We sell teaching equipment from a catalogue to secondary schools, colleges and small robotics labs. Teachers keep asking for a mecanum wheel robot chassis kit on which pupils can lay out their own electronics, program them and drive.

1. Four mecanum wheels, each driven and each reporting its own rotation, so that the robot can travel straight, travel sideways and spin.
2. Payload of 3 kg on top. Accessories bolt down with four M4 screws on a 70 mm square.
3. With that payload: at least 0.4 m/s straight ahead on a level floor, and able to climb a 10° ramp. It must stay put on the ramp when switched off.
4. No larger than 320 x 300 x 150 mm, so that it fits our storage trays, and no heavier than 4.5 kg without payload.
5. At least 20 mm clear under the body, for cables and door strips.
6. Pupils place circuit boards with 3.2 mm holes wherever they like and move them without tools.
7. The top comes off without tools and goes back only one way round. Pupils will carry the robot by it, so it must hold at three times the robot's weight.
8. Two HC-SR04 rangefinders (board 45 x 20 mm, two 16 mm cans 26 mm apart), one watching each side for wall following, with a clear view past the wheels.
9. Two hours of classroom driving on a charge. One button cuts all drives. It charges overnight without being opened, from our 19 V supply (5.5 x 2.1 mm plug) or from a USB-C charger.
10. Indoor use on hard, dry floors, 5 to 35 °C.
11. 150 kits a year. Parts and making together should stay under €260 a kit.

# The design

## What the wheels have to do

I take the robot at 4 kg, so 7 kg loaded, or 69 N. On the 10° ramp the slope takes 69 × sin 10° = 12 N, and I allow 5% of the weight, 3.4 N, for rolling. On 97 mm wheels that is 15.4 × 0.0485 / 4 = 0.19 N m at each wheel.

The chassis is rigid. On an uneven floor two diagonal wheels can carry everything, 34 N each. That load sizes the drive mounts, together with a 12 N side force at the floor when a motor pulls its peak of 0.6 N m (0.6 / 0.0485).

## The main choices

| Question | Chosen | Alternative, and why it loses |
|---|---|---|
| Drive | Worm gearmotor, can along the body | Inline spur gearmotor across the body. The battery would still fit between the axles, but nothing in it locks, so the robot could creep down the ramp when switched off |
| Board mounting | Magnetic posts on a steel deck | A grid of threaded holes needs tools, and the boards' hole pitches differ |
| Holding the top | Two draw latches | Magnets would have to resist 118 N and peel off from one side; thumbscrews get lost |
| Body covers | Printed | A mould at, say, €6,000 adds €40 to each of a year's 150 kits |

## Four drives under a flat deck

The gearmotor is a 12 V, 1:100 worm unit with an encoder, giving 0.27 N m and 100 rpm at 0.75 A. That covers the ramp's 0.19 N m. Its efficiency of about 47% is under half, so the load should not drive it backwards.

On the level a wheel needs about 0.04 N m, or 0.2 A. With the pack down at 9 V, (9 − 0.2 × 3) / 0.0092 = 913 rad/s at the motor. That is 87 rpm at the wheel and 0.44 m/s.

The mecanum wheels are bought assembled in left-hand and right-hand pairs, 97 x 45 mm with nine rollers. Axles stand 188 mm apart and wheel centres 227 mm, so the robot measures 285 x 272 mm over its wheels. A 12 mm brass hexagon, bored for the 6 mm shaft, carries the torque into each wheel.

The wheel has no bearing of its own. Its middle stands 38 mm outside the gearbox, and where the shaft's flat begins the bending is (34 × 34.5 + 12 × 48.5) / 19 = about 92 MPa. The shaft turns under it, so fatigue at the flat's notch decides; that check stays open until the motor's maker names the steel. The gearbox's plain bushes are the other part to watch.

Each motor bolts to a bent bracket of 2 mm steel. The bracket is symmetric, so one piece serves all four corners.

## A steel floor for loose boards

The main deck is 250 x 150 mm, with 80 mm wings out to 220 mm between the wheels. At 2 mm it holds a flush M3 countersink, which is 1.45 mm deep. Boards stand 8.5 mm up on magnetic posts, so nothing fixes their place.

The battery hangs beneath: six 18650 cells on one board between the motors. A printed tub covers the cells and the motor cans. Its floor, 26.5 mm up, is the lowest part of the body.

## A top that lifts off and can be carried by

The top plate stands on six printed posts, 54 mm above the deck. Tapered pegs under the two side posts find their holes from 2.6 mm off, (7.7 − 2.5) / 2. Both pegs stand 10 mm behind the middle, so the plate seats one way only.

With 30 N at mid-span, an 80 mm strip of the 2 mm plate over 205 mm between side posts sags about 0.5 mm.

A latch on each side post hooks under the deck. The pull passes inside the lever's pivot, so load holds the lever shut. At three times 4 kg each hook carries 59 N, or one alone all 118 N. That acts 10.3 mm from the middle of its 18 x 5 mm leg: 118 × 10.3 / 75 + 118 / 90 = 17.5 MPa for one hook alone. Nylon PA12 bears about 42 MPa. A 3 mm leg would reach 118 × 9.3 / 27 + 118 / 54 = 43 MPa and could drop the robot on a pupil's foot, so the leg and its bend are 5 mm thick.

## Looking out over the front wheels

A slot runs lengthwise in the top plate near each front slanted edge. A rangefinder holder hangs at each on three magnets, with keys in the slot to keep its aim. The keys have 0.6 mm of play over 43 mm, so the rangefinder looks square to the wall within 0.8°. Hung along the slanted edge it would look 22° off square, and a smooth wall may throw the echo away from it: an HC-SR04 hears only about 15° to either side.

The holder's lowest edge is 6 mm above the tyre: 103 − 97. The cans' lower rims are 107.5 mm up and 30 mm inside the wheel's outer face. A beam that falls 15° is still 107.5 − 30 × tan 15° = 99.5 mm up there, and passes over the 97 mm wheel. Nothing looks straight ahead.

## Power and leads

The cells are wired three in series and two in parallel: 11.1 V × 5.2 Ah = 58 Wh. Each cell has its own fuse, and a protection circuit guards the pack. The rear panel carries the button, a voltmeter and both charging sockets.

Motor leads and battery leads rise through three grommets of 16 mm bore, which pass the motors' 14 mm plugs. No lead crosses a turning joint. The rangefinder leads have slack to raise the top; they are unplugged to take it away.

## Pieces and processes

| Pieces | Material | Process, and what it asks |
|---|---|---|
| Main deck, top plate | Steel DC01, 2 mm | Laser-cut, countersunk, powder coated; flat, countersunk from the top face only |
| Motor brackets | Steel DC01, 2 mm | Cut, bent, drilled in a jig, zinc plated; 2 mm inner bend radius |
| Front wall, rear panel, tub, posts, rangefinder mounts | PETG | Filament printed; a flat face to print on, threaded inserts for screws |
| Latch bases, levers, hooks | PA12 | Sintered powder; thin forks without supports |
| Latch pads | Rubber NBR | Laser-cut |
| Couplings | Brass C360 | Sawn hexagon bar, bored and tapped |
| Circuit boards | FR4 | Two-layer boards |
| Motors, wheels, cells, rangefinders, converter, fasteners | – | Bought |

## Assembly and service

1. Fit the grommets, then the four motor-and-bracket units, to the deck.
2. Hang the battery board; add the front wall and the fitted rear panel.
3. Plug the leads in and close the tub.
4. Fit couplings and wheels, minding their hand.
5. Stand the boards on the deck and wire them.
6. Build the top, set it on, and pin the hooks to their levers.

The screws that hold the walls, the tub and the brackets to the deck enter from above. To change cells, take the top off, shift the terminal board, undo four screws and lower the tub; the wheels stay on.

## Check against the brief

| Need | Verdict |
|---|---|
| Four driven, reporting wheels | Met; sideways travel to be tested on real floors |
| 3 kg on top, M4 on 70 mm | Met for the plate, about 0.5 mm sag; open for the motor shafts and bushes |
| 0.4 m/s level | Met by calculation, 0.44 m/s at 9 V |
| 10° ramp | Met by calculation with all four wheels gripping, 0.19 of 0.27 N m |
| Holds when off | To be tested |
| 320 x 300 x 150 mm | Met, 285 x 272 x 130 |
| 4.5 kg | Met, 4.0 kg |
| 20 mm clearance | Met, 26.5 mm |
| Boards anywhere, no tools | Met, clear of the three grommets and the top's six posts; the posts' grip through the paint to be tested |
| Top off without tools, one way round | Met as drawn, with hand levers and both pegs off the middle; the hook springs reopen the first half until a pupil can keep both hooks aside |
| Three times the weight | Missed: a tooth that isn't guided into its slot can drop the robot. Strength to be tested; 8.8 MPa in the hook if both latches share the load, 17.5 MPa if one takes it all |
| Rangefinders | Met by calculation: square to the wall within 0.8°, and a 15° beam passes 2 mm over the wheels; both to be tested |
| Two hours | Met at an average of 20 W (58 / 20 = 2.9 h); with all motors at rated load, 36 W, it lasts 1.6 h |
| Button, closed charging | Met; 5.2 Ah takes under 3 h at 2 A and 7.5 h from USB at 0.7 A, plus the taper |
| Indoor, dry, 5 to 35 °C | Met for indoor and dry; the open sides are not sealed. At 35 °C the cells' temperature beside the motors is still to be worked out, against their limits, usually 60 °C when driving and 45 °C when charging |
| €260 | Not costed; bought wheels and drives, and no moulds, serve it. Parts and making must be priced for 150 kits before release |

Two weak spots are unsolved. There is no suspension, so a wheel can lift and spoil sideways travel; if it does on real floors, one axle must be made to rock. And the wheel load on the gearbox bushes, whose wear needs testing, must be held against the maker's limit; if it is too much for them or for the shaft, the bracket needs an outer bearing. I don't accept latches whose tooth a finger must guide into its slot, since a missed one can drop the robot. A spring must press each hook home, though pupils then hold the hooks aside to lift the top off and to set it on.

The model that follows has no such springs, and I won't release it without them. I have yet to work out their shape, with (17.4 − 11) / 2 = 3.2 mm free on either side of the lever's tail; a force that seats the tooth wherever the lever stands; and a way for a pupil to keep both hooks aside while lifting the top.

design.py (build123d, millimetres) builds the pieces and their assembly, and ends with product, the parts list, where each made piece names the folder of its shop programs. Its other words: bodies: what moves as one, the first standing still; joins: how the copies of a body hold; joints: a tree, each at 0 in the pose drawn; stops: copies that meet at the end of a range; followers: pushed along until they touch; rolls: how it runs on the floor; cables: drawn only; order: each copy with the way it comes from, and how far; show: about six seconds of the product at work; along: threaded on before the wire is fixed; carries: the load of its use; yearly: how many are made in a year; spec: the ratings, loads, sizes and flows of such a product; drives: what moves each axis; tools: tool points with their payload. Part 1 of 2:

FILE: design.py
"""Four-wheel mecanum teaching rover with magnetic module mounting. The front is -x, the left side -y."""
from functools import cache
from math import atan2, cos, degrees, radians, sin, tan

from build123d import *


BOTTOM = (Align.CENTER, Align.CENTER, Align.MIN)
TOP = (Align.CENTER, Align.CENTER, Align.MAX)
SIDES = (-1, 1)

# Fasteners
m3, m3_clear, m3_sink = 3, 3.4, 6.3  # thread, clearance hole, ISO 15065 countersink
m3_head, m3_rim = 5.6, 0.2  # ISO 7046
m3_sunk = (m3_sink - m3_head) / 2 - m3_rim  # a head lies so far under the face
m4, m4_clear = 4, 4.5
insert_d, insert_l, insert_depth = 4, 6, 9  # heat-set M3 insert and its hole
clinch_hole, clinch_shank, clinch_d, clinch_h = 4.2, 0.9, 6.3, 1.5  # M3 self-clinching nut
magnet_d, magnet_h, magnet_play = 10, 3, 0.2

# Decks
sheet_t = 2
deck_l, deck_w, deck_r = 250, 150, 5
wing_l, wing_w = 80, 220
deck_z, post_h = 72, 54
deck_top = deck_z + sheet_t
lid_z = deck_top + post_h
lid_top = lid_z + sheet_t
wing_root_r, lid_obtuse_r = 3, 12
slot_w, slot_inset = 3.5, 10
end_slot_l, end_slot_y = 46, 29
side_slot_l, side_slot_x, side_slot_y = 53, 73, 79  # lengthwise, so that a rangefinder looks square to its side
window_l, window_w, window_r, window_at = 20, 8, 3, 60
mount_hole_d, mount_hole_pitch = 4.5, 70
grommet_hole, grommet_bore, grommet_d, grommet_lip = 20, 16, 24, 1.5  # passes the motors' 14 mm plugs
motor_grommet_y, power_grommet = 47.5, (107, -4)
keeper_l, keeper_w, keeper_web = 12, 3.5, 2.5  # the slot that a latch hooks into, and the steel outside it
grommets = [(0, -motor_grommet_y), (0, motor_grommet_y), power_grommet]

# Posts of the upper deck
post_w, post_r, post_screw = 15, 5, 3.5
side_post_l, side_post_back_r, side_screw_x = 30, 3, 10
post_x, post_y, side_post_y = (deck_l - post_w) / 2, (deck_w - post_w) / 2, (wing_w - post_w) / 2
peg_d, peg_tip_d, peg_h, peg_straight, peg_hole = 7, 2.5, 8, 2.5, 7.7  # tapered locating peg
peg_x, peg_inset = 10, 10  # both pegs stand behind the middle, so the upper deck goes on one way only
corner_screws = [(post_screw, -post_screw), (-post_screw, post_screw)]
lid_screws = [(sx * (post_x + x), sy * (post_y + y)) for sx in SIDES for sy in SIDES for x, y in corner_screws]
lid_screws += [(sx * side_screw_x, sy * side_post_y) for sy in SIDES for sx in SIDES]

# Axles
wheel_d, wheel_w = 97, 45
axle_x, axle_z, wheel_y = 94, wheel_d / 2, 113.5

# JGY-370 worm gearmotor: four M3 on 33 x 18, a 6 mm shaft with a flat
gearbox_l, gearbox_h, gearbox_t, gearbox_nose = 46, 32, 25, 15
motor_pitch_x, motor_pitch_z, motor_first_hole, motor_thread_l = 33, 18, 9, 6
can_d, can_l = 24.4, 31
shaft_d, shaft_flat, shaft_l, shaft_flat_l, shaft_inside = 6, 2.5, 18.5, 15, 10
motor_boss_d, motor_boss_h = 8, 1.5
motor_plug_x, motor_plug_z = 72, -22.5
motor_holes = [(x - motor_first_hole, s * motor_pitch_z / 2) for x in (0, motor_pitch_x) for s in SIDES]

# Motor bracket
bracket_l, bracket_face_y, bracket_leg, bracket_flange, bracket_bend_r, bracket_corner_r = 49, 77.5, 41, 31.5, 2, 3
bracket_slot_w = 9
bracket_rows = (12, 26.5)  # clinch nuts, in from the outer face
bracket_x = axle_x + motor_first_hole - motor_pitch_x / 2
shaft_offset = axle_x - bracket_x
motor_y = bracket_face_y - sheet_t
bracket_face_holes = [(sx * motor_pitch_x / 2, axle_z - deck_z + sz * motor_pitch_z / 2) for sx in SIDES for sz in SIDES]
bracket_top_holes = [(sx * motor_pitch_x / 2, -row) for sx in SIDES for row in bracket_rows]
bracket_screws = [(sx * bracket_x + x, sy * (bracket_face_y + y)) for sx in SIDES for sy in SIDES for x, y in bracket_top_holes]

# Coupling: 12 mm wheel hexagon
hex_af, coupling_l, coupling_bore_l, coupling_chamfer = 12, 30, 19, 0.5
coupling_face_d, set_screws_z, set_screw_l = 11.6, (4, 9.5), 4

# The stock 97 mm mecanum wheel. Its rollers, along their own axis from the middle
rollers, roller_angle = 9, 45
roller_d, roller_end_d, roller_l = 19, 14.5, 39.5
roller_pitch_r = (wheel_d - roller_d) / 2
pin_d, pin_l = 2.5, 50
core_d, core_flange_from = 8, 18.6
flange_d, core_flange_to, core_cone, core_end, thrust_d = 11.5, 21.1, 0.25, 21.9, 6
bush_from, bush_flange_t, bush_l, bush_stub_d, bush_bore = 22.1, 1.2, 3.7, 4.6, 2.7

# Wheel hub: z = 0 is the wheel's middle plane
draft = 1
web_t, shell_t = 2, 3
barrel_bore_r, barrel_wall = 25.5, 2.1
dish_r, dish_z, crest_r, crest_z = 26.4, 18.5, 35.5, wheel_w / 2
outer_r, outer_z, star_r = 48, 21.6, 40
lug_from, lug_to, facet_from = 23.4, 27.8, 25  # along the roller's axis
lug_r, lug_root, lug_flare = 4, 6.5, 20
bevel_x, bevel_z, bevel_angle = 24.5, 22.3, 36
roller_gap, pocket_play = 0.7, 0.2
notch_angles, notch_r, notch_l, notch_w = (13, 173), 28, 9, 3.4
hub_d, hub_h, hub_play = 17.6, 7.5, 0.2

# Wheel centre
cap_back, cap_r, cap_rim_r, cap_bead_r, cap_bead_z = 7.6, 25, 22.4, 24, 19.3
cap_boss_d, cap_boss_z, cap_recess_d, cap_seat_z = 11, 14.8, 7.5, 10.6
spokes, stem_w, stem_z, fork_x, fork_z, fork_angle, fork_w = 5, 4.6, 14, 13, 15.8, 33, 1.8
crotch_x, groove_from, groove_l, groove_w, groove_depth = 14.6, 6.4, 6, 1.2, 4
bead_angle = 36

# Front wall and rear panel
wall_h, wall_t, wall_return = 40.5, 3, 13.3
wall_screw_x, wall_screw_y, wall_boss = 121, 55, 8
nose_screw_x, nose_screw_y, nose_boss_h, wall_flange_t = 110, 20, 11, 2
relief_l, relief_h = 70, 1.5
gusset_t = 4
panel_screw_y = 41
button_at, button_d, button_depth = (-23, 45), 16, 24  # y and z
button_tab_pitch = 8
meter_at, meter_size, meter_depth = (17, 60), (23, 11), 12
jack_at, jack_d, jack_depth = (8, 43), 8, 13
usb_at, usb_size, usb_depth = (26, 43), (14, 7), 18
panel_play = 0.2
nose_screws = [(-x, s * y) for x, y in ((wall_screw_x, wall_screw_y), (nose_screw_x, nose_screw_y)) for s in SIDES]
panel_screws = [(wall_screw_x, s * y) for y in (wall_screw_y, panel_screw_y) for s in SIDES]

# Tub: four motor covers round the battery bay
tub_z, tub_t, tub_r = 26.5, 1.6, 4
tub_floor, cell_rib_y, cell_rib_t, cell_rib_gap = 2.4, 12, 2, 0.8
cover_from, cover_to, cover_y = 18, 61.7, 76.6
bay_front, bay_rear, bay_y, waist_y = -77, 111.4, 45, 62
vent_l, vent_w, vent_pitch = 18, 3, 7  # under each motor
tub_lug_y, tub_rear_screw, tub_boss_d, tub_sill, can_opening = 70, (99, 40), 9, 7, 26
tub_screws = [(0, s * tub_lug_y) for s in SIDES] + [(tub_rear_screw[0], s * tub_rear_screw[1]) for s in SIDES]

# Over-centre draw latch: y is the height above the post's face. The pull runs 1.6 inside the lever's pivot, so that load holds it shut
hook_pivot = (5, 94)
lever_pivot = (3.2, 83)
lever_w, hook_w, tongue_w = 25, 21, 18
lever_top, lever_heel, lever_step, lever_back, lever_front, lever_crown, lever_tip = 126, 123, 97.7, 2.2, 10.3, 9.5, 5
hook_front, hook_back, hook_top, hook_foot, tongue_front, tongue_z, ear_r = 9.3, 1.5, 96, 79, 11.3, 74.5, 3.4
latch_blend = 0.8
hook_face_t, hook_wall, tongue_t, tail_w, tail_r, neck_top = 1.5, 1.8, 5, 11, 2.5, 101  # one tongue alone can carry the robot
lip_w, lip_t, lip_gap, tooth_t, tooth_h, tooth_play = 10, 3.4, 0.4, 2.2, 1.4, 0.1
pad_w, pad_t, latch_draw = 2.2, 2, 0.7  # the pad is drawn so far into the deck; pin play and the tongue take a part of it, and it clamps with about 15 N
crook_y, pad_z = -keeper_web - tooth_play, deck_z + latch_draw - pad_t
latch_play, pivot_hole = 0.4, 2.7
lever_swing, hook_swing, lid_lift = 75, 72, 25
base_w, base_z, base_top, base_ear_r = hook_w - 2 * (hook_wall + latch_play), 77.5, 117, 2.7
base_sunk, base_play = 2.5, 0.3  # its back is let into the post
latch_screws_z, hook_pin_l, lever_pin_l, knurl_d, knurl_l = (88, 111), 24, 16, 2.8, 2

# HC-SR04 rangefinder and its holder: y points outward, and the top plate's slot lies at -slot_inset
sonar_z = 115.5
sonar_l, sonar_w, sonar_t, sonar_back = 45, 20, 1.6, 3
transducer_d, transducer_h, transducer_pitch = 16, 12.3, 26
holder_l, holder_shoulder, holder_back, holder_tip_r = 67, 23, -5, 5
shelf_l, shelf_back, shelf_magnet_pitch = 43, -16.5, 14
holder_window = (41, 17)
clamp_screw_x, clamp_t, clamp_from, clamp_h = 27, 4, 14, 22
holder_key_h, holder_key_play = 1, 0.3  # keys in the top plate's slot, between the magnets
sonar_plug_y, sonar_plug_z, sonar_pin_pitch, header_gap = -13, -8.3, 2.54, 13  # the gap takes a straight or an angled header

# Magnetic posts and the modules on them; the kit's 16 spare posts are left out
foot_d, foot_skirt, foot_top_d, foot_h = 13.5, 4, 7, 8.5
bolt_af, bolt_head_h, bolt_l, nut_h = 5.5, 2, 12, 2.4
board_t, board_hole, board_inset, board_r = 1.6, 3.2, 3.5, 1
module_z = deck_top + foot_h
module_top = module_z + board_t
driver_size, driver_at = (70, 64), (-72.5, 4)
controller_size, controller_at = (70, 80), (12, 0)
junction_size, junction_at = (40, 40), (76, 26)
converter_size, converter_at, converter_holes = (21, 43), (76, -30), [(-7.5, 9.5), (7.5, -9.5)]
terminal_pitch, terminal_l, terminal_w, terminal_h, terminal_entry = 5, 10, 7.6, 10, 3.5
xh_pitch, xh_w, xh_h, vh_pitch, vh_w, vh_h = 2.5, 5.8, 9.8, 3.96, 8.5, 14  # JST XH and VH
ph_pitch, ph_w, ph_h = 2, 4.5, 8  # JST PH
# Connectors on their boards: x, y and turn; a terminal takes its wires from -y
driver_terminals = [(x, s * 23.5, 90 + s * 90) for s in SIDES for x in (-22, -10)] + [(12, 23.5, 180)]
driver_socket = (30, -4, 90)
controller_row = controller_size[1] / 2 - 4.5
controller_terminal = (21, -controller_row, 0)
sonar_sockets = [(-20.5, s * controller_row, 0) for s in SIDES]
encoder_sockets = [(x, s * controller_row, 0) for s in SIDES for x in (-6.5, 7.5)]  # front and rear
controller_socket = (-30, 0, 90)
junction_terminals = [(0, -15, 0), (0, 15, 180), (-15, 0, 270)]  # converter, driver, spare
junction_socket = (14, 0, 90)  # battery

# Power board, hung upside down under the deck
power_front, power_rear, power_w, spacer_h, spacer_d = -73, 93, 82, 6, 6
power_z = deck_z - spacer_h
power_holes = [(x, s * 28) for x in (power_front + 4, 70) for s in SIDES]
cell_d, cell_l, cell_pitch, cell_z, cell_bay = 18.4, 65, 21.5, 11.3, 18.7  # the bay takes the largest IEC 60086 18650 cell
cradle_l, cradle_w, cradle_h, cradle_pin_pitch = 77.7, 20.9, 15, 72.9
cradle_pin_hole, vh_pin_hole, cradle_screw_pitch, cradle_floor = 1.6, 1.7, 55.6, 1.8
cells_x = [(k - 2.5) * cell_pitch for k in range(6)]
cradle_holes = [(x, s * cradle_screw_pitch / 2) for x in cells_x for s in SIDES]
socket_row = power_rear - 6
button_socket = (socket_row, -23, 90)  # JST VH, three poles with the middle one empty: a plug on the wrong socket closes no circuit
output_socket = (socket_row, -power_grommet[1], 90)  # JST VH, two poles
power_sockets = [(socket_row, y, 90) for y in (14.5, 24.5, 33.5)]  # jack, voltmeter, USB charger


def corner_holes(size):
    return [(sx * (size[0] / 2 - board_inset), sy * (size[1] / 2 - board_inset)) for sx in SIDES for sy in SIDES]


deck_screws = bracket_screws + nose_screws + panel_screws + tub_screws


# ---------------------------------------------------------------- Sheet metal

def lid_outline():
    with BuildSketch() as sketch:
        half = [(deck_l / 2, -deck_w / 2), (deck_l / 2, deck_w / 2), (wing_l / 2, wing_w / 2), (-wing_l / 2, wing_w / 2)]
        Polygon(*half, *[(-x, -y) for x, y in half], align=None)
        fillet([v for v in sketch.vertices() if abs(v.X) > wing_l], deck_r)
        fillet([v for v in sketch.vertices() if abs(v.X) < wing_l], lid_obtuse_r)
        with GridLocations(deck_l - 2 * slot_inset, 2 * end_slot_y, 2, 2):
            SlotOverall(end_slot_l, slot_w, rotation=90, mode=Mode.SUBTRACT)
        with GridLocations(2 * side_slot_x, 2 * side_slot_y, 2, 2):
            SlotOverall(side_slot_l, slot_w, mode=Mode.SUBTRACT)
        with PolarLocations(window_at, 4):
            RectangleRounded(window_w, window_l, window_r, mode=Mode.SUBTRACT)
        with GridLocations(mount_hole_pitch, mount_hole_pitch, 2, 2):
            Circle(mount_hole_d / 2, mode=Mode.SUBTRACT)
    return sketch.sketch


def make_top_plate():
    with BuildPart() as plate:
        extrude(lid_outline(), sheet_t)
        with Locations(*[(x, y, sheet_t) for x, y in lid_screws]):
            CounterSinkHole(m3_clear / 2, m3_sink / 2, counter_sink_angle=90)
    return plate.part


def deck_outline():
    with BuildSketch() as sketch:
        RectangleRounded(deck_l, deck_w, deck_r)
        RectangleRounded(wing_l, wing_w, deck_r)
        fillet([v for v in sketch.vertices() if abs(abs(v.X) - wing_l / 2) + abs(abs(v.Y) - deck_w / 2) < 0.01], wing_root_r)
        with Locations(*grommets):
            Circle(grommet_hole / 2, mode=Mode.SUBTRACT)
        with Locations(*[(peg_x, s * (wing_w / 2 - peg_inset)) for s in SIDES]):
            Circle(peg_hole / 2, mode=Mode.SUBTRACT)
        with GridLocations(0, wing_w - 2 * keeper_web - keeper_w, 1, 2):
            RectangleRounded(keeper_l, keeper_w, 0.8, mode=Mode.SUBTRACT)
    return sketch.sketch


def make_main_deck():
    with BuildPart() as deck:
        extrude(deck_outline(), sheet_t)
        with Locations(*[(x, y, sheet_t) for x, y in deck_screws + power_holes]):
            CounterSinkHole(m3_clear / 2, m3_sink / 2, counter_sink_angle=90)
    return deck.part


def make_motor_bracket():
    """The origin is on the outer corner of the bend. It is symmetric, so that one piece serves all four wheels."""
    with BuildPart() as bracket:
        with BuildSketch(Plane.YZ) as section:
            Polygon((0, 0), (-bracket_flange, 0), (-bracket_flange, -sheet_t), (-sheet_t, -sheet_t), (-sheet_t, -bracket_leg), (0, -bracket_leg), align=None)
            fillet(section.vertices().sort_by_distance((-sheet_t, -sheet_t))[0], bracket_bend_r)
            fillet(section.vertices().sort_by_distance((0, 0))[0], bracket_bend_r + sheet_t)
        extrude(amount=bracket_l / 2, both=True)
        fillet(bracket.edges().filter_by(Axis.Y).group_by(Axis.Z)[0] + bracket.edges().filter_by(Axis.Z).group_by(Axis.Y)[0], bracket_corner_r)
        with BuildSketch(Plane.XZ):
            with Locations((0, axle_z - deck_z)):
                SlotCenterToCenter(2 * shaft_offset, bracket_slot_w)
        extrude(amount=sheet_t, both=True, mode=Mode.SUBTRACT)
        with Locations(*[Location((x, 0, z), (-90, 0, 0)) for x, z in bracket_face_holes]):
            CounterSinkHole(m3_clear / 2, m3_sink / 2, sheet_t, counter_sink_angle=90)
        with Locations(*bracket_top_holes):
            Hole(clinch_hole / 2, sheet_t)
    return bracket.part


# ---------------------------------------------------------------- Printed body

def make_corner_post():
    with BuildPart() as post:
        with BuildSketch():
            RectangleRounded(post_w, post_w, post_r)
        extrude(amount=post_h)
        with Locations(*[(x, y, post_h) for x, y in corner_screws]):
            Hole(insert_d / 2, insert_depth)
    return post.part


def make_side_post_right():
    with BuildPart() as post:
        with BuildSketch() as section:
            Rectangle(side_post_l, post_w)
            fillet(section.vertices().group_by(Axis.Y)[-1], post_r)
            fillet(section.vertices().group_by(Axis.Y)[0], side_post_back_r)
        extrude(amount=post_h)
        with Locations((peg_x, post_w / 2 - peg_inset)):
            Cylinder(peg_d / 2, peg_h, align=TOP)
        chamfer(post.edges().group_by(Axis.Z)[0], peg_h - peg_straight, (peg_d - peg_tip_d) / 2, reference=post.faces().filter_by(GeomType.CYLINDER).sort_by(Axis.Z)[0])
        with Locations((0, post_w / 2 - keeper_web - keeper_w / 2)):  # room over the hook's tooth
            Box(keeper_l, keeper_w, 1, align=BOTTOM, mode=Mode.SUBTRACT)
        with Locations(*[(s * side_screw_x, 0, post_h) for s in SIDES]):
            Hole(insert_d / 2, insert_depth)
        with Locations((0, post_w / 2)):  # seat of the latch base
            Box(base_w + 2 * base_play, 2 * base_sunk, base_top + base_play - deck_top, align=BOTTOM, mode=Mode.SUBTRACT)
        with Locations(*[Location((0, post_w / 2 - base_sunk, z - deck_top), (-90, 0, 0)) for z in latch_screws_z]):
            Hole(insert_d / 2, insert_depth)
    return post.part


def make_side_post_left():
    right = make_side_post_right()
    with BuildPart() as post:
        mirror(right, about=Plane.YZ)
    return post.part


def wall_section(side):
    """The front wall (side -1) or the rear panel (side 1) seen from above: its whole outline, and the room inside."""
    with BuildSketch() as outside:
        RectangleRounded(deck_l, deck_w, deck_r)
        with Locations((side * (deck_l - wall_return) / 2, 0)):
            Rectangle(wall_return, deck_w, mode=Mode.INTERSECT)
    with BuildSketch() as room:
        RectangleRounded(deck_l - 2 * wall_t, deck_w - 2 * wall_t, deck_r - wall_t)
    return outside.sketch, room.sketch


def make_front_wall():
    outside, room = wall_section(-1)
    with BuildPart() as wall:
        extrude(outside, -wall_h)
        with BuildSketch(Plane.XY.offset(-wall_flange_t)):
            add(room)
        extrude(amount=-wall_h, mode=Mode.SUBTRACT)
        with BuildSketch():  # screw bosses, tied to the wall
            for x, y in nose_screws:
                reach = x + deck_l / 2
                with Locations((x, y)):
                    Circle(wall_boss / 2 - 0.2)
                    Rectangle(reach - 1, wall_boss - 0.4, align=(Align.MAX, Align.CENTER))
        extrude(amount=-nose_boss_h)
        for x, y in nose_screws:  # gussets that lead a knock into the screws
            back = wall_t - deck_l / 2
            with BuildSketch(Plane.XZ.offset(-y)):
                Polygon((back, -nose_boss_h), (back, 2 * relief_h - wall_h), (x + m3, -nose_boss_h), align=None)
            extrude(amount=gusset_t / 2, both=True)
        with BuildSketch(Plane.YZ.offset(-deck_l / 2)):
            with Locations((0, -wall_h)):
                Trapezoid(relief_l, relief_h, 30, align=(Align.CENTER, Align.MIN))
        extrude(amount=wall_t, mode=Mode.SUBTRACT)
        with Locations(*nose_screws):
            Hole(insert_d / 2, insert_depth)
    return wall.part


def make_rear_panel():
    """Carries the button, the voltmeter and both charging sockets"""
    outside, room = wall_section(1)
    with BuildPart() as panel:
        extrude(outside, -wall_h)
        extrude(room, -(wall_h - wall_flange_t), mode=Mode.SUBTRACT)
        with BuildSketch():
            with Locations(*panel_screws):
                Circle(wall_boss / 2 - 0.2)
                Rectangle(deck_l / 2 - wall_screw_x - 1, wall_boss - 0.4, align=(Align.MIN, Align.CENTER))
        extrude(amount=-wall_h)
        with Locations(*panel_screws):
            Hole(insert_d / 2, insert_depth)
        with BuildSketch(Plane(origin=(deck_l / 2, 0, -deck_z), x_dir=(0, 1, 0), z_dir=(1, 0, 0))):
            for at, d in ((button_at, button_d), (jack_at, jack_d)):
                with Locations(at):
                    Circle(d / 2 + panel_play)
            for at, (w, h) in ((meter_at, meter_size), (usb_at, usb_size)):
                with Locations(at):
                    Rectangle(w + 2 * panel_play, h + 2 * panel_play)
        extrude(amount=-wall_t, mode=Mode.SUBTRACT)
    return panel.part


def tub_section(inset):
    with BuildSketch() as sketch:
        half = [(bay_rear - inset, bay_y - inset), (cover_to - inset, bay_y - inset), (cover_to - inset, cover_y - inset), (cover_from + inset, cover_y - inset), (cover_from + inset, waist_y - inset)]
        half += [(-x, y) for x, y in half[:0:-1]] + [(bay_front + inset, bay_y - inset)]
        Polygon(*half, *[(x, -y) for x, y in half[::-1]], align=None)
        fillet([v for v in sketch.vertices() if v.X < bay_front + tub_r or abs(v.X) < cover_from + tub_r and abs(v.Y) > waist_y], tub_r - inset)
    return sketch.sketch


def make_tub():
    height = deck_z - tub_z
    with BuildPart() as tub:
        extrude(tub_section(0), height)
        with BuildSketch(Plane.XY.offset(tub_floor)):
            add(tub_section(tub_t))
        extrude(amount=height, mode=Mode.SUBTRACT)
        with BuildSketch(), GridLocations(0, 2 * cell_rib_y, 1, 2):  # ribs that keep the cells in their holders
            Rectangle(len(cells_x) * cell_pitch, cell_rib_t)
        extrude(amount=power_z - board_t - cell_z - cell_d / 2 - cell_rib_gap - tub_z)
        with Locations((0, 0, axle_z - tub_z - can_d / 2 - 1)):  # openings for the motor cans
            with GridLocations(2 * cover_to - tub_t, 2 * (cover_y - tub_t) - can_opening, 2, 2):
                Box(tub_t, can_opening, height, align=BOTTOM, mode=Mode.SUBTRACT)
        with BuildSketch():  # vents under the motor cans
            with GridLocations(cover_from + cover_to + vent_pitch, 2 * motor_y - gearbox_t, 2, 2), GridLocations(vent_pitch, 0, 4, 1):
                SlotOverall(vent_l, vent_w, rotation=90)
        extrude(amount=tub_floor, mode=Mode.SUBTRACT)
        with Locations((bay_rear - tub_t / 2, 0, tub_sill)):  # open toward the rear panel
            Box(tub_t, 2 * (bay_y - tub_t), height, align=BOTTOM, mode=Mode.SUBTRACT)
        with Locations(*tub_screws[2:]):
            Cylinder(tub_boss_d / 2, height, align=BOTTOM)
        for s in SIDES:  # side lugs on 45 degree gussets
            reach = tub_lug_y + tub_boss_d / 2
            with BuildSketch(Plane.YZ):
                Polygon((s * waist_y, height), (s * reach, height), (s * reach, height - nose_boss_h), (s * waist_y, height - nose_boss_h - reach + waist_y), align=None)
            extrude(amount=tub_boss_d / 2, both=True)
        with Locations(*[(x, y, height) for x, y in tub_screws]):
            Hole(insert_d / 2, insert_depth)
    return tub.part


def make_magnetic_post():
    with BuildPart() as post:
        with BuildSketch(Plane.XZ):
            with BuildLine():
                skirt = Polyline((foot_top_d / 2, foot_h), (0, foot_h), (0, 0), (foot_d / 2, 0), (foot_d / 2, foot_skirt))
                RadiusArc(skirt @ 1, skirt @ 0, -foot_h)
            make_face()
        revolve(axis=Axis.Z)
        Cylinder((magnet_d + magnet_play) / 2, magnet_h, align=BOTTOM, mode=Mode.SUBTRACT)
        with BuildSketch():  # keeps the bolt from turning
            RegularPolygon((bolt_af + magnet_play) / 2, 6, major_radius=False)
        extrude(amount=magnet_h + bolt_head_h, mode=Mode.SUBTRACT)
        Hole(board_hole / 2)
    return post.part


# ---------------------------------------------------------------- Rangefinder mounting

def pointed_outline(height):
    """The outline of the holder and its clamps, about the rangefinder's middle."""
    with BuildSketch() as sketch:
        half = [(holder_shoulder, -height / 2), (holder_l / 2, 0), (holder_shoulder, height / 2)]
        Polygon(*half, *[(-x, -y) for x, y in half], align=None)
        fillet([v for v in sketch.vertices() if abs(v.Y) < 0.01], holder_tip_r)
    return sketch.sketch


def make_sonar_holder():
    """The origin is slot_inset outside the top plate's slot, at the height of the rangefinder's middle."""
    top = lid_z - sonar_z
    with BuildPart() as holder:
        with BuildSketch(Plane.XZ.offset(-sonar_back)):
            add(pointed_outline(2 * top))
            Rectangle(*holder_window, mode=Mode.SUBTRACT)
            Rectangle(header_gap, top, align=(Align.CENTER, Align.MAX), mode=Mode.SUBTRACT)
        extrude(amount=sonar_back - holder_back)
        with Locations((0, holder_back, top)):
            Box(shelf_l, holder_back - shelf_back, top - holder_window[1] / 2, align=(Align.CENTER, Align.MAX, Align.MAX))
        with Locations((0, -slot_inset, top)):  # the keys keep its aim
            Box(shelf_l, slot_w - 2 * holder_key_play, holder_key_h, align=BOTTOM)
        with Locations(*[(k * shelf_magnet_pitch, -slot_inset, top - magnet_h) for k in (-1, 0, 1)]):
            Cylinder((magnet_d + magnet_play) / 2, magnet_h + holder_key_h, align=BOTTOM, mode=Mode.SUBTRACT)
        with Locations(*[Location((s * clamp_screw_x, sonar_back, 0), (-90, 0, 0)) for s in SIDES]):
            Hole(insert_d / 2)
    return holder.part


def make_sonar_clamp():
    """The origin is at the middle of the rangefinder's back, and z points the way it looks."""
    with BuildPart() as clamp:
        with BuildSketch():
            add(pointed_outline(clamp_h + 2))
            with Locations((clamp_from, 0)):
                Rectangle(holder_l, clamp_h - 2, align=(Align.MIN, Align.CENTER), mode=Mode.INTERSECT)
            with Locations((transducer_pitch / 2, 0)):
                Circle(transducer_d / 2 + 0.3, mode=Mode.SUBTRACT)
        extrude(amount=clamp_t)
        Box(sonar_l + 0.4, clamp_h, sonar_t, align=BOTTOM, mode=Mode.SUBTRACT)
        with Locations((clamp_screw_x, 0, clamp_t)):
            CounterSinkHole(m3_clear / 2, m3_sink / 2, counter_sink_angle=90)
    return clamp.part


# ---------------------------------------------------------------- Latch

def swung(point, centre, angle):
    """A point of the latch's side view, turned about a pivot the way the lever opens."""
    return Vector(*centre) + (Vector(*point) - Vector(*centre)).rotate(Axis.Z, -angle)


def lever_tail(angle=0):
    """The lever's short arm, between its two pins."""
    end = swung(hook_pivot, lever_pivot, angle)
    with BuildSketch() as sketch:
        SlotCenterPoint((Vector(*lever_pivot) + end) / 2, end, 2 * tail_r)
    return sketch.sketch


def make_latch_base():
    """A channel, screwed into the side post under the lever and the hook"""
    y, z = lever_pivot
    with BuildPart() as base:
        with BuildSketch(Plane.YZ):
            Polygon((-base_sunk, deck_top + base_play), (0, deck_top + base_play), (0, base_z), (y + base_ear_r, base_z), (y + base_ear_r, z + base_ear_r),
                    (lever_back, z + 2 * base_ear_r), (lever_back, base_top), (-base_sunk, base_top), align=None)
            with Locations(lever_pivot):
                Circle(pin_d / 2, mode=Mode.SUBTRACT)
        extrude(amount=base_w / 2, both=True)
        with BuildSketch(Plane.YZ):  # the fork for the lever's tail, whose floor stops the open lever
            add(lever_tail(lever_swing))
            with Locations(lever_pivot):
                Circle(tail_r + latch_play)
                Rectangle(2 * y, base_top - z, align=(Align.CENTER, Align.MIN))
                Rectangle(y, tail_r + latch_play, align=(Align.MAX, Align.MAX))
        extrude(amount=tail_w / 2 + latch_play, both=True, mode=Mode.SUBTRACT)
        with Locations(*[Location((0, 0, z), (-90, 0, 0)) for z in latch_screws_z]):
            CounterSinkHole(m3_clear / 2, m3_sink / 2, counter_sink_angle=90)
    return base.part


def make_latch_lever():
    y, z = hook_pivot
    sweep = Vector(hook_front - y, hook_top - z).length + latch_play
    with BuildPart() as lever:
        with BuildSketch(Plane.YZ):
            with BuildLine():
                face = ThreePointArc((lever_front, lever_step), (lever_crown, (lever_step + lever_top) / 2), (lever_tip, lever_top))
                back = Polyline(face @ 1, (lever_back, lever_heel), (lever_back, z), (y, z - ear_r))
                TangentArc(back @ 1, face @ 0, tangent=(1, 0))
            make_face()
            with Locations(hook_pivot):
                Circle(ear_r)
        extrude(amount=lever_w / 2, both=True)
        fillet([e for e in lever.edges().filter_by(GeomType.CIRCLE) if e.center().Z > lever_step], latch_blend)
        with BuildSketch(Plane.YZ):  # the hook swings between the cheeks
            with Locations((y, lever_step)):
                Rectangle(4 * sweep, 2 * sweep, align=(Align.CENTER, Align.MAX))
            with Locations(hook_pivot):
                Circle(sweep)
        extrude(amount=hook_w / 2 + latch_play, both=True, mode=Mode.SUBTRACT)
        with BuildSketch(Plane.YZ):  # the tail and its neck, which stops the open hook
            add(lever_tail())
            stop = [swung((at, hook_top), hook_pivot, -hook_swing) for at in (y + 1, hook_front + 2)]
            Polygon((lever_pivot[0] - tail_r, lever_pivot[1]), lever_pivot, hook_pivot, *stop, (latch_play, neck_top), (latch_play, z), align=None)
        extrude(amount=tail_w / 2, both=True)
        for pivot, d in ((hook_pivot, pin_d), (lever_pivot, pivot_hole)):
            with Locations(Location((0, *pivot), (0, 90, 0))):
                Cylinder(d / 2, lever_w, mode=Mode.SUBTRACT)
    return lever.part


def make_latch_hook():
    """A channel over the base, and a tongue that reaches under the deck and up into its slot."""
    y, z = hook_pivot
    floor, inside = deck_z - lip_gap, tongue_front - tongue_t
    sole, tip, bend_z = floor - lip_t, crook_y - tooth_t, tongue_z + tongue_t / 2
    knee = tongue_front - (tongue_z - sole)
    with BuildPart() as hook:
        with BuildSketch(Plane.YZ):
            Polygon((hook_back, hook_foot), (hook_front, hook_foot), (hook_front, hook_top), (y, hook_top), (y - ear_r, z), align=None)
            with Locations(hook_pivot):
                Circle(ear_r)
                Circle(pivot_hole / 2, mode=Mode.SUBTRACT)
        extrude(amount=hook_w / 2, both=True)
        fillet(hook.edges().filter_by(Axis.Z).group_by(Axis.Y)[-1], latch_blend)
        with BuildSketch(Plane.YZ):
            face = hook_front - hook_face_t
            Polygon((0, hook_foot), (inside, hook_foot), (inside, hook_foot + 2), (face, hook_foot + 6), (face, lever_step), (0, lever_step), align=None)
        extrude(amount=hook_w / 2 - hook_wall, both=True, mode=Mode.SUBTRACT)
        with BuildSketch(Plane.YZ):  # its lip and tooth, and the groove for the pad
            Polygon((tongue_front, hook_foot), (hook_front, hook_foot + 6), (inside, hook_foot), (inside, bend_z), (inside - bend_z + floor, floor), (crook_y, floor), (crook_y, deck_z + tooth_h),
                    (crook_y - tooth_t / 2, deck_z + tooth_h), (tip, pad_z), (tip + 1, sole), (knee, sole), (tongue_front, tongue_z), align=None)
            with Locations((crook_y, pad_z)):
                Rectangle(pad_w, pad_t, align=(Align.MIN, Align.MIN), mode=Mode.SUBTRACT)
        tongue = extrude(amount=tongue_w / 2, both=True, mode=Mode.PRIVATE)
        with BuildSketch():
            half = [(lip_w / 2, tip), (lip_w / 2, 0), (tongue_w / 2, inside), (tongue_w / 2, tongue_front)]
            Polygon(*half, *[(-x, at) for x, at in half[::-1]], align=None)
        add(tongue & extrude(amount=hook_top, mode=Mode.PRIVATE))
    return hook.part


def make_latch_pad():
    """Takes up the scatter of the prints, so that the latch always clamps"""
    with BuildPart() as pad:
        Box(lip_w, pad_w, pad_t, align=BOTTOM)
    return pad.part


# ---------------------------------------------------------------- Bought wheel, and its coupling

def turned(*points):
    """A solid of revolution about z through points (r, z)."""
    with BuildPart() as body:
        with BuildSketch(Plane.XZ):
            Polygon(*points, align=None)
        revolve(axis=Axis.Z)
    return body.part


roller_plane = Plane(origin=(roller_pitch_r, 0, 0), x_dir=(1, 0, 0), z_dir=(0, sin(radians(roller_angle)), cos(radians(roller_angle))))


def facet_groove(along, drop):
    """The V between a lug's face, so far along its roller, and the bevel beside it, lowered by drop."""
    size = wheel_d
    with BuildPart() as groove:
        with Locations(roller_plane.offset(along)):
            Box(size, size, size / 2, align=BOTTOM)
        with Locations(Location((bevel_x, 0, bevel_z - drop), (0, bevel_angle, 0))):
            Box(size, size, size / 2, align=BOTTOM, mode=Mode.INTERSECT)
    return groove.part


def face_lathe(drop, reach=outer_r):
    """All that lies under the wheel's dished face, lowered by drop."""
    return turned((0, -wheel_w), (reach, -wheel_w), (reach, outer_z - drop), (crest_r, crest_z - drop), (dish_r, dish_z - drop), (0, dish_z - drop))


def bush_pocket():
    """Takes a bush's stub, and is open toward the other half."""
    r, end = bush_stub_d / 2 + pocket_play / 2, bush_from + bush_l + pocket_play
    with BuildPart() as pocket:
        with Locations(roller_plane.offset(bush_from)):
            Cylinder(r, end - bush_from, align=BOTTOM)
        with BuildSketch(Plane.YZ.offset(roller_pitch_r)):
            corners = [tuple(roller_plane.from_local_coords((0, w, s)))[1:] for w, s in ((0, bush_from), (0, end), (r, end))]
            spread = (corners[1][1] - hub_h) * tan(radians(draft))
            Polygon(*corners, (corners[2][0] + spread, hub_h), (corners[0][0], hub_h), align=None)
        shaft = extrude(amount=2 * r, both=True, mode=Mode.PRIVATE)
        with BuildSketch(Plane.XZ):
            with Locations((roller_pitch_r, hub_h)):
                Trapezoid(2 * (r + spread) + pocket_play, wheel_w / 2, 90 - draft, align=(Align.CENTER, Align.MIN))
        add(shaft & extrude(amount=wheel_w, both=True, mode=Mode.PRIVATE))
    return pocket.part


def wheel_half():
    lean = tan(radians(draft))
    with BuildPart(mode=Mode.PRIVATE) as hollow:
        add(face_lathe(shell_t, outer_r + 1))
        with PolarLocations(0, rollers):
            add(facet_groove(facet_from, shell_t), mode=Mode.SUBTRACT)
    with BuildPart(mode=Mode.PRIVATE) as lug:
        with BuildSketch(roller_plane.offset(lug_from)):
            with BuildLine():
                a = radians(lug_flare)
                tip = CenterArc((0, 0), lug_r, lug_flare - 90, 180 - 2 * lug_flare)
                root = lug_r / cos(a) + lug_root * tan(a)
                Polyline(tip @ 1, (-lug_root, root), (-lug_root, -root), tip @ 0)
            make_face()
        extrude(amount=lug_to - lug_from)
        add(face_lathe(0), mode=Mode.INTERSECT)
    roller_room = roller_plane.location * turned((0, roller_l / 4), (roller_d / 2 + roller_gap / 2, roller_l / 4), (roller_end_d / 2 + roller_gap, roller_l / 2 + roller_gap),
                                                 (flange_d / 2 + roller_gap, lug_from), (0, lug_from))
    with BuildPart() as half:
        # The pleated face: nine-sided, with a lug on each corner
        with BuildSketch():
            RegularPolygon(star_r, rollers, major_radius=False, rotation=180 / rollers)
        extrude(amount=wheel_w)
        add(face_lathe(0), mode=Mode.INTERSECT)
        with PolarLocations(0, rollers):
            add(facet_groove(lug_to, 0), mode=Mode.SUBTRACT)
        add(hollow.part, mode=Mode.SUBTRACT)
        with PolarLocations(0, rollers):
            add(lug.part)
        with PolarLocations(0, rollers):
            add(roller_room, mode=Mode.SUBTRACT)
        with PolarLocations(0, rollers):
            add(bush_pocket(), mode=Mode.SUBTRACT)
        # Barrel and web
        barrel_r, barrel_top = barrel_bore_r + barrel_wall, dish_z - 1
        add(turned((0, 0), (barrel_r, 0), (barrel_r + barrel_top * lean, barrel_top), (0, barrel_top)))
        add(turned((0, web_t), (barrel_bore_r, web_t), (barrel_bore_r + wheel_w * lean, web_t + wheel_w), (0, web_t + wheel_w)), mode=Mode.SUBTRACT)
        for angle in notch_angles:  # notches for prying the centre out
            with BuildSketch(Plane.XY.offset(dish_z + 0.2)):
                with PolarLocations(notch_r + 0.6, 1, angle):
                    SlotOverall(notch_l, notch_w, rotation=90)
            extrude(amount=crest_z - dish_z, mode=Mode.SUBTRACT)
        # Hub socket for the 12 mm hexagon
        with BuildSketch(Plane.XY.offset(web_t)):
            Circle(hub_d / 2)
        extrude(amount=hub_h - web_t, taper=draft)
        with BuildSketch(Plane.XY.offset(web_t)):
            RegularPolygon((hex_af + hub_play) / 2, 6, major_radius=False)
        extrude(amount=hub_h, taper=-draft * 0.6, mode=Mode.SUBTRACT)
        Hole(m4_clear / 2)
    return half.part


@cache
def make_wheel_hub_right():
    """Two like halves, the second turned over about x."""
    half = wheel_half()
    with BuildPart() as hub:
        add(half)
        mirror(mirror(half, about=Plane.XZ, mode=Mode.PRIVATE), about=Plane.XY)
    return hub.part


def make_wheel_hub_left():
    right = make_wheel_hub_right()
    with BuildPart() as hub:
        mirror(right, about=Plane.XZ)
    return hub.part


def make_wheel_centre():
    lean, depth, pitch = tan(radians(draft)), cap_bead_z - cap_back, 360 / spokes
    arm = Vector(cos(radians(fork_angle)), sin(radians(fork_angle))) * cap_r * 0.6
    fork = Vector(fork_x, stem_w / 2)
    crotch = Vector(crotch_x, stem_w / 2 + (crotch_x - fork_x) * tan(radians(fork_angle)) - fork_w / cos(radians(fork_angle)))
    flip = lambda v: Vector(v.X, -v.Y)
    with BuildPart() as cap:
        add(turned((0, cap_back), (cap_bead_r, cap_back), (cap_bead_r - depth * lean, cap_bead_z), (cap_rim_r - 1, cap_bead_z), (fork_x, fork_z), (cap_boss_d / 2, stem_z), (0, stem_z)))
        with BuildSketch(Plane.XY.offset(cap_bead_z), mode=Mode.PRIVATE) as large:
            Polygon((stem_w / 2 / tan(radians(pitch / 2)), stem_w / 2), fork, fork + arm, flip(fork + arm).rotate(Axis.Z, pitch), flip(fork).rotate(Axis.Z, pitch), align=None)
        with BuildSketch(Plane.XY.offset(cap_bead_z), mode=Mode.PRIVATE) as small:
            Polygon(flip(crotch), flip(crotch + arm), crotch + arm, crotch, align=None)
        with BuildSketch(Plane.XY.offset(stem_z - groove_depth + 1), mode=Mode.PRIVATE) as groove:
            with Locations((groove_from + groove_l / 2, 0)):
                SlotOverall(groove_l, groove_w - 0.15)
        cuts = [extrude(window.sketch, -depth, taper=draft * 0.7, mode=Mode.PRIVATE) for window in (large, small)]
        cuts.append(extrude(groove.sketch, depth, taper=-draft, mode=Mode.PRIVATE))
        for cut in cuts:
            with PolarLocations(0, spokes):
                add(cut, mode=Mode.SUBTRACT)
        # Rim, with a raised bead outside each large window
        rise = dish_z - cap_back
        add(turned((cap_rim_r - depth * lean, cap_back), (cap_r + rise * lean, cap_back), (cap_r, dish_z), (cap_rim_r - (depth - rise) * lean, dish_z)))
        with BuildSketch(Plane.XZ.rotated((0, 0, (pitch - bead_angle) / 2))):
            Polygon((cap_rim_r - depth * lean, cap_back), (cap_bead_r, cap_back), (cap_bead_r - depth * lean, cap_bead_z), (cap_rim_r, cap_bead_z), align=None)
        bead = revolve(axis=Axis.Z, revolution_arc=bead_angle, mode=Mode.PRIVATE)
        with PolarLocations(0, spokes):
            add(bead)
        add(turned((0, cap_back), (cap_boss_d / 2 + 0.3, cap_back), (cap_boss_d / 2 + 0.15, stem_z), (cap_boss_d / 2 - 0.8, cap_boss_z), (0, cap_boss_z)))
        with BuildSketch(Plane.XY.offset(cap_back)):  # spigot
            RegularPolygon(hex_af / 2, 6, major_radius=False)
        extrude(amount=web_t - cap_back, taper=draft * 0.6)
        add(turned((0, web_t), (m4_clear / 2 + 0.1, web_t), (m4_clear / 2, cap_back), (m4_clear / 2 + 0.05, cap_seat_z), (cap_recess_d / 2, cap_seat_z), (cap_recess_d / 2 + 0.1, cap_boss_z), (0, cap_boss_z)), mode=Mode.SUBTRACT)
    return cap.part


def core_body():
    """The roller's core without its pin: a spool whose flanges key the tyre."""
    half = [(0, core_end), (thrust_d / 2, core_end), (thrust_d / 2, core_flange_to + core_cone), (flange_d / 2, core_flange_to), (flange_d / 2, core_flange_from + core_cone), (core_d / 2, core_flange_from)]
    return turned(*half, *[(r, -z) for r, z in half[::-1]])


def make_roller_core():
    with BuildPart() as core:
        add(core_body())
        Hole(pin_d / 2)
    return core.part


def tyre_body():
    """The barrel that fills the wheel's circle, with the mould's seam round its middle."""
    with BuildPart() as barrel:
        with BuildSketch(Plane.XZ):
            with BuildLine():
                for s in SIDES:
                    arc = TangentArc((roller_d / 2, 0), (roller_end_d / 2, s * roller_l / 2), tangent=(0, s))
                    Line(arc @ 1, (0, s * roller_l / 2))
                Line((0, -roller_l / 2), (0, roller_l / 2))
            make_face()
        revolve(axis=Axis.Z)
        fillet([e for e in barrel.edges().filter_by(GeomType.CIRCLE) if e.is_closed and abs(e.center().Z) > 1], 0.6)
    return barrel.part


def make_roller_tyre():
    with BuildPart() as tyre:
        add(tyre_body())
        add(core_body(), mode=Mode.SUBTRACT)
    return tyre.part


def make_roller_bush():
    with BuildPart() as bush:
        Cylinder(flange_d / 2, bush_flange_t, align=BOTTOM)
        Cylinder(bush_stub_d / 2, bush_l, align=BOTTOM)
        Hole(bush_bore / 2)
    return bush.part


def make_coupling():
    """From the motor's end at z = 0. The set screws stand on a flat, toward +y"""
    with BuildPart() as coupling:
        with BuildSketch():
            RegularPolygon(hex_af / 2, 6, major_radius=False)
        extrude(amount=coupling_l)
        r = coupling_face_d / 2
        add(turned((0, 0), (r, 0), (r + 2, 2), (r + 2, coupling_l - 2), (r, coupling_l), (0, coupling_l)), mode=Mode.INTERSECT)
        point = (shaft_d - m4) / 2 / tan(radians(59))
        add(turned((0, 0), (shaft_d / 2 + coupling_chamfer, 0), (shaft_d / 2, coupling_chamfer), (shaft_d / 2, coupling_bore_l), (m4 / 2, coupling_bore_l + point), (m4 / 2, coupling_l), (0, coupling_l)), mode=Mode.SUBTRACT)
        with Locations(*[Location((0, 0, z), (-90, 0, 0)) for z in set_screws_z]):
            Cylinder(m3 / 2, hex_af, align=BOTTOM, mode=Mode.SUBTRACT)
    return coupling.part


# ---------------------------------------------------------------- Circuit boards

def module_board(size):
    with BuildPart() as board:
        with BuildSketch():
            RectangleRounded(*size, board_r)
            with Locations(*corner_holes(size)):
                Circle(board_hole / 2, mode=Mode.SUBTRACT)
        extrude(amount=board_t)
    return board.part


def make_driver_board():
    return module_board(driver_size)


def make_controller_board():
    return module_board(controller_size)


def make_terminal_board():
    with BuildPart() as board:
        add(module_board(junction_size))
        with Locations(junction_socket[:2]), GridLocations(0, vh_pitch, 1, 2):
            Hole(vh_pin_hole / 2)
    return board.part


def make_power_board():
    with BuildPart() as board:
        with BuildSketch():
            with Locations(((power_front + power_rear) / 2, 0)):
                RectangleRounded(power_rear - power_front, power_w, board_r)
            with Locations(*power_holes, *cradle_holes):
                Circle(board_hole / 2, mode=Mode.SUBTRACT)
            with GridLocations(cell_pitch, cradle_pin_pitch, len(cells_x), 2):
                Circle(cradle_pin_hole / 2, mode=Mode.SUBTRACT)
            for spot, poles in ((button_socket, 3), (output_socket, 2)):
                with Locations(spot[:2]), GridLocations(0, vh_pitch, 1, poles):
                    Circle(vh_pin_hole / 2, mode=Mode.SUBTRACT)
        extrude(amount=board_t)
    return board.part


# ---------------------------------------------------------------- Bought units

def make_gearmotor():
    """The origin is where the shaft leaves the mounting face; the can lies along +x"""
    can_from = gearbox_l - gearbox_nose
    with BuildPart() as motor:
        with BuildSketch():
            with Locations((gearbox_l / 2 - gearbox_nose, 0)):
                RectangleRounded(gearbox_l, gearbox_h, 3)
        extrude(amount=-gearbox_t)
        with Locations((0, 0), (2 * shaft_offset, 0)):
            Cylinder(motor_boss_d / 2, motor_boss_h, align=BOTTOM)
        with Locations(Location((can_from, 0, -gearbox_t / 2 - 0.7), (0, 90, 0))):
            Cylinder(can_d / 2, can_l, align=BOTTOM)
            Cylinder(4, can_l + 7, align=BOTTOM)
            with Locations((0, 0, can_l + 1.5)):  # encoder board and magnet disc
                Cylinder(can_d / 2 - 0.5, board_t, align=BOTTOM)
            with Locations((0, 0, can_l + 4.5)):
                Cylinder(6.5, 3, align=BOTTOM)
        with Locations((motor_plug_x, 0, motor_plug_z)):  # six-pole JST PH plug
            Box(8, 14, 4.5, align=(Align.MAX, Align.CENTER, Align.CENTER))
        with Locations(*motor_holes):
            Cylinder(m3 / 2, motor_thread_l, align=TOP, mode=Mode.SUBTRACT)
        with Locations((0, 0, -shaft_inside)):
            Cylinder(shaft_d / 2 + 0.01, shaft_l, align=BOTTOM, mode=Mode.SUBTRACT)
    return motor.part


def make_motor_shaft():
    with BuildPart() as shaft:
        with Locations((0, 0, -shaft_inside)):
            Cylinder(shaft_d / 2 - 0.015, shaft_inside + shaft_l, align=BOTTOM)
        chamfer(shaft.edges().group_by(Axis.Z)[-1], 0.4)
        with Locations((0, shaft_flat, shaft_l)):
            Box(shaft_d, shaft_d, shaft_flat_l, align=(Align.CENTER, Align.MIN, Align.MAX), mode=Mode.SUBTRACT)
    return shaft.part


def make_sonar_board():
    with BuildPart() as board:
        Box(sonar_l, sonar_w, sonar_t, align=BOTTOM)
        with Locations(*[(x, 1, 0) for x in (-14, 0, 14)]):  # chips
            Box(4, 9, 1.6, align=TOP)
        with Locations((0, sonar_plug_z, 0)):  # straight four-pin header with its plug
            Box(4 * sonar_pin_pitch, 2.6, sonar_back - sonar_plug_y, align=TOP)
    return board.part


def make_transducer():
    with BuildPart() as can:
        Cylinder(transducer_d / 2, transducer_h, align=BOTTOM)
        fillet(can.edges().group_by(Axis.Z)[-1], 0.7)
        with Locations((0, 0, transducer_h)):
            Cylinder(transducer_d / 2 - 1.6, 1.2, align=TOP, mode=Mode.SUBTRACT)
    return can.part


def make_transducer_mesh():
    with BuildPart() as mesh:
        Cylinder(transducer_d / 2 - 1.6, 0.4, align=BOTTOM)
    return mesh.part


def make_crystal():
    with BuildPart() as crystal:
        with BuildSketch():
            SlotOverall(10.5, 4)
        extrude(amount=3.4)
        fillet(crystal.edges().group_by(Axis.Z)[-1], 0.5)
    return crystal.part


def make_terminal():
    with BuildPart() as terminal:
        with BuildSketch(Plane.YZ):
            w = terminal_w / 2
            Polygon((-w, 0), (w, 0), (w, 6), (w - 1.6, terminal_h), (1.6 - w, terminal_h), (-w, 6), align=None)
        extrude(amount=terminal_l / 2, both=True)
        for s in SIDES:
            with Locations((s * terminal_pitch / 2, 0, terminal_h)):
                Cylinder(1.7, 1.5, align=TOP, mode=Mode.SUBTRACT)
            with Locations((s * terminal_pitch / 2, -w, terminal_entry)):
                Box(3, 2, 3, mode=Mode.SUBTRACT)
    return terminal.part


def make_socket(poles, pitch=xh_pitch, width=xh_w, height=xh_h):
    """A JST header with its keyed plug in it"""
    with BuildPart() as socket:
        Box(poles * pitch + 2.4, width, height * 0.7, align=BOTTOM)
        Box(poles * pitch + 0.8, width - 1.6, height, align=BOTTOM)
        with Locations((0, width / 2 - 0.8, 0)):
            Box(pitch, 1.6, height * 0.85, align=BOTTOM)
    return socket.part


def make_converter():
    """LM2596 step-down module with a screw terminal at each end"""
    with BuildPart() as module:
        Box(*converter_size, board_t, align=BOTTOM)
        with Locations(*converter_holes):
            Hole(board_hole / 2)
        with Locations((0, 0, board_t)):
            for s in SIDES:
                with Locations(Location((0, s * (converter_size[1] / 2 - terminal_w / 2), 0), (0, 0, 90 + s * 90))):
                    add(make_terminal())
                with Locations((s * 4, s * 9.5)):
                    Cylinder(3.8, 10, align=BOTTOM)
            with Locations((4.5, 0)):
                Cylinder(5, 7, align=BOTTOM)
            with Locations((-5.5, 0)):
                Box(9, 8.5, 4.5, align=BOTTOM)
    return module.part


def make_cell_holder():
    """For an 18650 cell along y; its spring contacts press on both ends"""
    with BuildPart() as holder:
        Box(cradle_w, cradle_l, cradle_h, align=BOTTOM)
        with Locations(Location((0, 0, cell_z), (90, 0, 0))):
            Cylinder(cell_bay / 2, cell_l, mode=Mode.SUBTRACT)
        with Locations((0, 0, cell_z - 4)):
            Box(cradle_w, cell_l / 2, cradle_h, align=BOTTOM, mode=Mode.SUBTRACT)
        with Locations((0, 0, cradle_floor)), GridLocations(0, cradle_screw_pitch, 1, 2):
            Cylinder(m3_sink / 2, cradle_h, align=BOTTOM, mode=Mode.SUBTRACT)
            CounterSinkHole(board_hole / 2, m3_sink / 2, counter_sink_angle=90)
    return holder.part


def make_cell():
    with BuildPart() as cell:
        Cylinder(cell_d / 2, cell_l - 1.2, align=BOTTOM)
        chamfer(cell.edges().filter_by(GeomType.CIRCLE), 0.4)
        Cylinder(3.3, cell_l, align=BOTTOM)
    return cell.part


def make_button():
    """Latching push button for a 16 mm hole"""
    with BuildPart() as button:
        Cylinder(button_d / 2 + 1.2, 1.6, align=BOTTOM)
        Cylinder(6, 2.6, align=BOTTOM)
        Cylinder(button_d / 2, 12, align=TOP)
        Cylinder(6.5, button_depth - 5, align=TOP)
        with GridLocations(button_tab_pitch, 0, 2, 1):
            Box(0.8, 2.8, button_depth, align=TOP)
    return button.part


def make_snap_in(size, depth):
    """A panel unit with a bezel and two snap barbs"""
    with BuildPart() as unit:
        Box(size[0] + 3, size[1] + 3, 1.5, align=BOTTOM)
        Box(*size, depth, align=TOP)
        with BuildSketch(Plane.XZ):
            w = size[0] / 2
            Polygon((-w - 0.6, -wall_t), (-w, -wall_t - 3), (w, -wall_t - 3), (w + 0.6, -wall_t), align=None)
        extrude(amount=2, both=True)
        with BuildSketch(Plane.XY.offset(1.5)):
            RectangleRounded(size[0] - 5, size[1] - 3.6, 1.2)
        extrude(amount=-1, mode=Mode.SUBTRACT)
    return unit.part

def make_jack():
    with BuildPart() as jack:
        add(turned((0, -jack_depth), (3.25, -jack_depth), (3.25, -8), (jack_d / 2, -8), (jack_d / 2, 0), (5, 0), (5, 2), (2.85, 2), (2.85, -7), (1, -7), (1, 0), (0, 0)))
    return jack.part


def make_grommet():
    with BuildPart() as grommet:
        add(turned((grommet_bore / 2, -grommet_lip), (grommet_d / 2, -grommet_lip), (grommet_d / 2, 0), (grommet_hole / 2, 0), (grommet_hole / 2, sheet_t),
                   (grommet_d / 2, sheet_t), (grommet_d / 2, sheet_t + grommet_lip), (grommet_bore / 2, sheet_t + grommet_lip)))
    return grommet.part


# ---------------------------------------------------------------- Standard parts

def make_countersunk_screw(length):
    """ISO 7046 M3 with a cross recess; the origin is in the face of the work."""
    with BuildPart() as screw:
        with Locations((0, 0, -m3_sunk)):
            add(turned((0, 0), (m3_head / 2, 0), (m3_head / 2, -m3_rim), (m3 / 2, -m3_rim - (m3_head - m3) / 2), (m3 / 2, 0.3 - length), (m3 / 2 - 0.3, -length), (0, -length)))
        for plane in (Plane.XZ, Plane.YZ):
            with BuildSketch(plane):
                Polygon((-1.7, 0), (-0.5, -1.8), (0.5, -1.8), (1.7, 0), align=None)
            extrude(amount=0.35, both=True, mode=Mode.SUBTRACT)
    return screw.part


def make_wheel_screw():
    with BuildPart() as screw:
        add(turned((0, 4), (3.15, 4), (3.5, 3.6), (3.5, 0), (m4 / 2, 0), (m4 / 2, -19.5), (1.55, -20), (0, -20)))
        with BuildSketch(Plane.XY.offset(4)):
            RegularPolygon(1.5, 6, major_radius=False)
        extrude(amount=-2.2, mode=Mode.SUBTRACT)
    return screw.part


def make_set_screw():
    with BuildPart() as screw:
        add(turned((0, 0), (m3 / 2, 0), (m3 / 2, 0.35 - set_screw_l), (1.15, -set_screw_l), (0, -set_screw_l)))
        with BuildSketch():
            RegularPolygon(0.75, 6, major_radius=False)
        extrude(amount=-1.5, mode=Mode.SUBTRACT)
    return screw.part


def make_bolt():
    with BuildPart() as bolt:
        with BuildSketch():
            RegularPolygon(bolt_af / 2, 6, major_radius=False)
        extrude(amount=bolt_head_h)
        Cylinder(m3 / 2, bolt_l, align=TOP)
        chamfer(bolt.edges().group_by(Axis.Z)[0], 0.3)
    return bolt.part


def make_nut(d=m3, flats=bolt_af, height=nut_h):
    with BuildPart() as nut:
        with BuildSketch():
            RegularPolygon(flats / 2, 6, major_radius=False)
            Circle(d / 2, mode=Mode.SUBTRACT)
        extrude(amount=height)
    return nut.part


def make_sleeve(outer, bore, length, align=BOTTOM):
    with BuildPart() as sleeve:
        Cylinder(outer / 2, length, align=align)
        Hole(bore / 2)
    return sleeve.part


def make_clinch_nut():
    with BuildPart() as nut:
        Cylinder(clinch_d / 2, clinch_h, align=BOTTOM)
        Cylinder(clinch_hole / 2, clinch_shank, align=TOP)
        Hole(m3 / 2)
    return nut.part


def make_lock_nut():
    with BuildPart() as nut:
        add(make_nut())
        Cylinder(2.6, 4, align=BOTTOM)
        Hole(m3 / 2)
    return nut.part


def make_rod(d, length, edge):
    with BuildPart() as rod:
        Cylinder(d / 2, length, align=BOTTOM)
        chamfer(rod.edges().filter_by(GeomType.CIRCLE), edge)
    return rod.part


# ---------------------------------------------------------------- Places

FLIP = Rot(180, 0, 0)
# Name, end, side, hand, turn of the wheel and turn of its centre
wheels = [("front left", -1, -1, 1, 41, 0), ("front right", -1, 1, -1, -84, 0), ("rear left", 1, -1, -1, 239, 120), ("rear right", 1, 1, 1, 10, 0)]
wheel_places = [Pos(sx * axle_x, sy * wheel_y, axle_z) * Rot(-sy * 90, 0, 0) * Rot(0, 0, turn) for _, sx, sy, _, turn, _ in wheels]
roller_places = [place * Rot(0, 0, k * 360 / rollers) * Pos(roller_pitch_r, 0, 0) * Rot(-wheel[3] * roller_angle, 0, 0) for place, wheel in zip(wheel_places, wheels) for k in range(rollers)]
coupling_places = [place * Pos(0, 0, -web_t - coupling_l) for place in wheel_places]
motor_places = [Plane(origin=(sx * axle_x, sy * motor_y, axle_z), x_dir=(-sx, 0, 0), z_dir=(0, sy, 0)).location for _, sx, sy, *_ in wheels]
bracket_places = [Pos(sx * bracket_x, sy * bracket_face_y, deck_z) * Rot(0, 0, 90 - sy * 90) for _, sx, sy, *_ in wheels]
corner_places = [Pos(sx * post_x, sy * post_y, deck_top) * Rot(0, 0, 45 - sx * sy * 45) for sx in SIDES for sy in SIDES]
latch_places = [Pos(0, s * wing_w / 2, 0) * Rot(0, 0, 90 - s * 90) for s in SIDES]
holder_places = [Pos(-side_slot_x, s * (side_slot_y + slot_inset), sonar_z) * Rot(0, 0, 90 - s * 90) for s in SIDES]
sonar_places = [place * Plane(origin=(0, sonar_back, 0), x_dir=(-1, 0, 0), z_dir=(0, 1, 0)).location for place in holder_places]
clamp_places = [place * Rot(0, 0, turn) for place in sonar_places for turn in (0, 180)]
transducer_places = [place * Pos(s * transducer_pitch / 2, 0, sonar_t) for place in sonar_places for s in SIDES]
modules = [(driver_at, corner_holes(driver_size)), (controller_at, corner_holes(controller_size)), (junction_at, corner_holes(junction_size)), (converter_at, converter_holes)]
feet = [(at[0] + x, at[1] + y) for at, holes in modules for x, y in holes]
power_place = Pos(0, 0, power_z) * FLIP
OUTWARD = Rot(-90, 0, 0)


def on_board(at, spot):
    return Pos(at[0] + spot[0], at[1] + spot[1], module_top) * Rot(0, 0, spot[2])


def under_power(spot):
    return power_place * Pos(spot[0], spot[1], board_t) * Rot(0, 0, spot[2])


def in_panel(at):
    return Plane(origin=(deck_l / 2, *at), x_dir=(0, 1, 0), z_dir=(1, 0, 0)).location


terminal_places = [on_board(driver_at, s) for s in driver_terminals] + [on_board(controller_at, controller_terminal)] + [on_board(junction_at, s) for s in junction_terminals]

if __name__ == "__main__":
    hub_right, hub_left, centre = make_wheel_hub_right(), make_wheel_hub_left(), make_wheel_centre()
    tyre, core, bush, roller_pin = make_roller_tyre(), make_roller_core(), make_roller_bush(), make_rod(pin_d, pin_l, 0.25)
    bracket, motor, shaft, coupling = make_motor_bracket(), make_gearmotor(), make_motor_shaft(), make_coupling()
    corner_post, foot = make_corner_post(), make_magnetic_post()
    base, lever, hook, pad = make_latch_base(), make_latch_lever(), make_latch_hook(), make_latch_pad()
    lever_pin, hook_pin = (make_rod(pin_d, length, 0.25) for length in (lever_pin_l, hook_pin_l))
    holder, clamp, sonar, transducer, mesh, crystal = make_sonar_holder(), make_sonar_clamp(), make_sonar_board(), make_transducer(), make_transducer_mesh(), make_crystal()
    short_screw, screw, long_screw = (make_countersunk_screw(length) for length in (6, 8, 16))
    wheel_screw, set_screw, bolt, nut = make_wheel_screw(), make_set_screw(), make_bolt(), make_nut()
    insert, spacer, magnet = make_sleeve(insert_d, m3, insert_l, TOP), make_sleeve(spacer_d, board_hole, spacer_h), make_rod(magnet_d, magnet_h, 0.2)
    socket_2, socket_3, socket_4, socket_10 = (make_socket(poles) for poles in (2, 3, 4, 10))
    terminal, power_plug, sonar_plug = make_terminal(), make_socket(2, vh_pitch, vh_w, vh_h), make_socket(4, ph_pitch, ph_w, ph_h)
    cradle, cell, grommet, clinch_nut, lock_nut = make_cell_holder(), make_cell(), make_grommet(), make_clinch_nut(), make_lock_nut()
    assembly = Compound(children=[
        Pos(0, 0, deck_z) * make_main_deck(),  # Main deck-1
        Pos(0, 0, deck_z) * make_front_wall(),  # Front wall-1
        Pos(0, 0, deck_z) * make_rear_panel(),  # Rear panel-1
        Pos(0, 0, tub_z) * make_tub(),  # Tub-1
        *[Pos(x, y, deck_z) * grommet for x, y in grommets],  # Grommet
        *[Pos(x, y, deck_z) * insert for x, y in nose_screws + panel_screws + tub_screws],  # Body insert
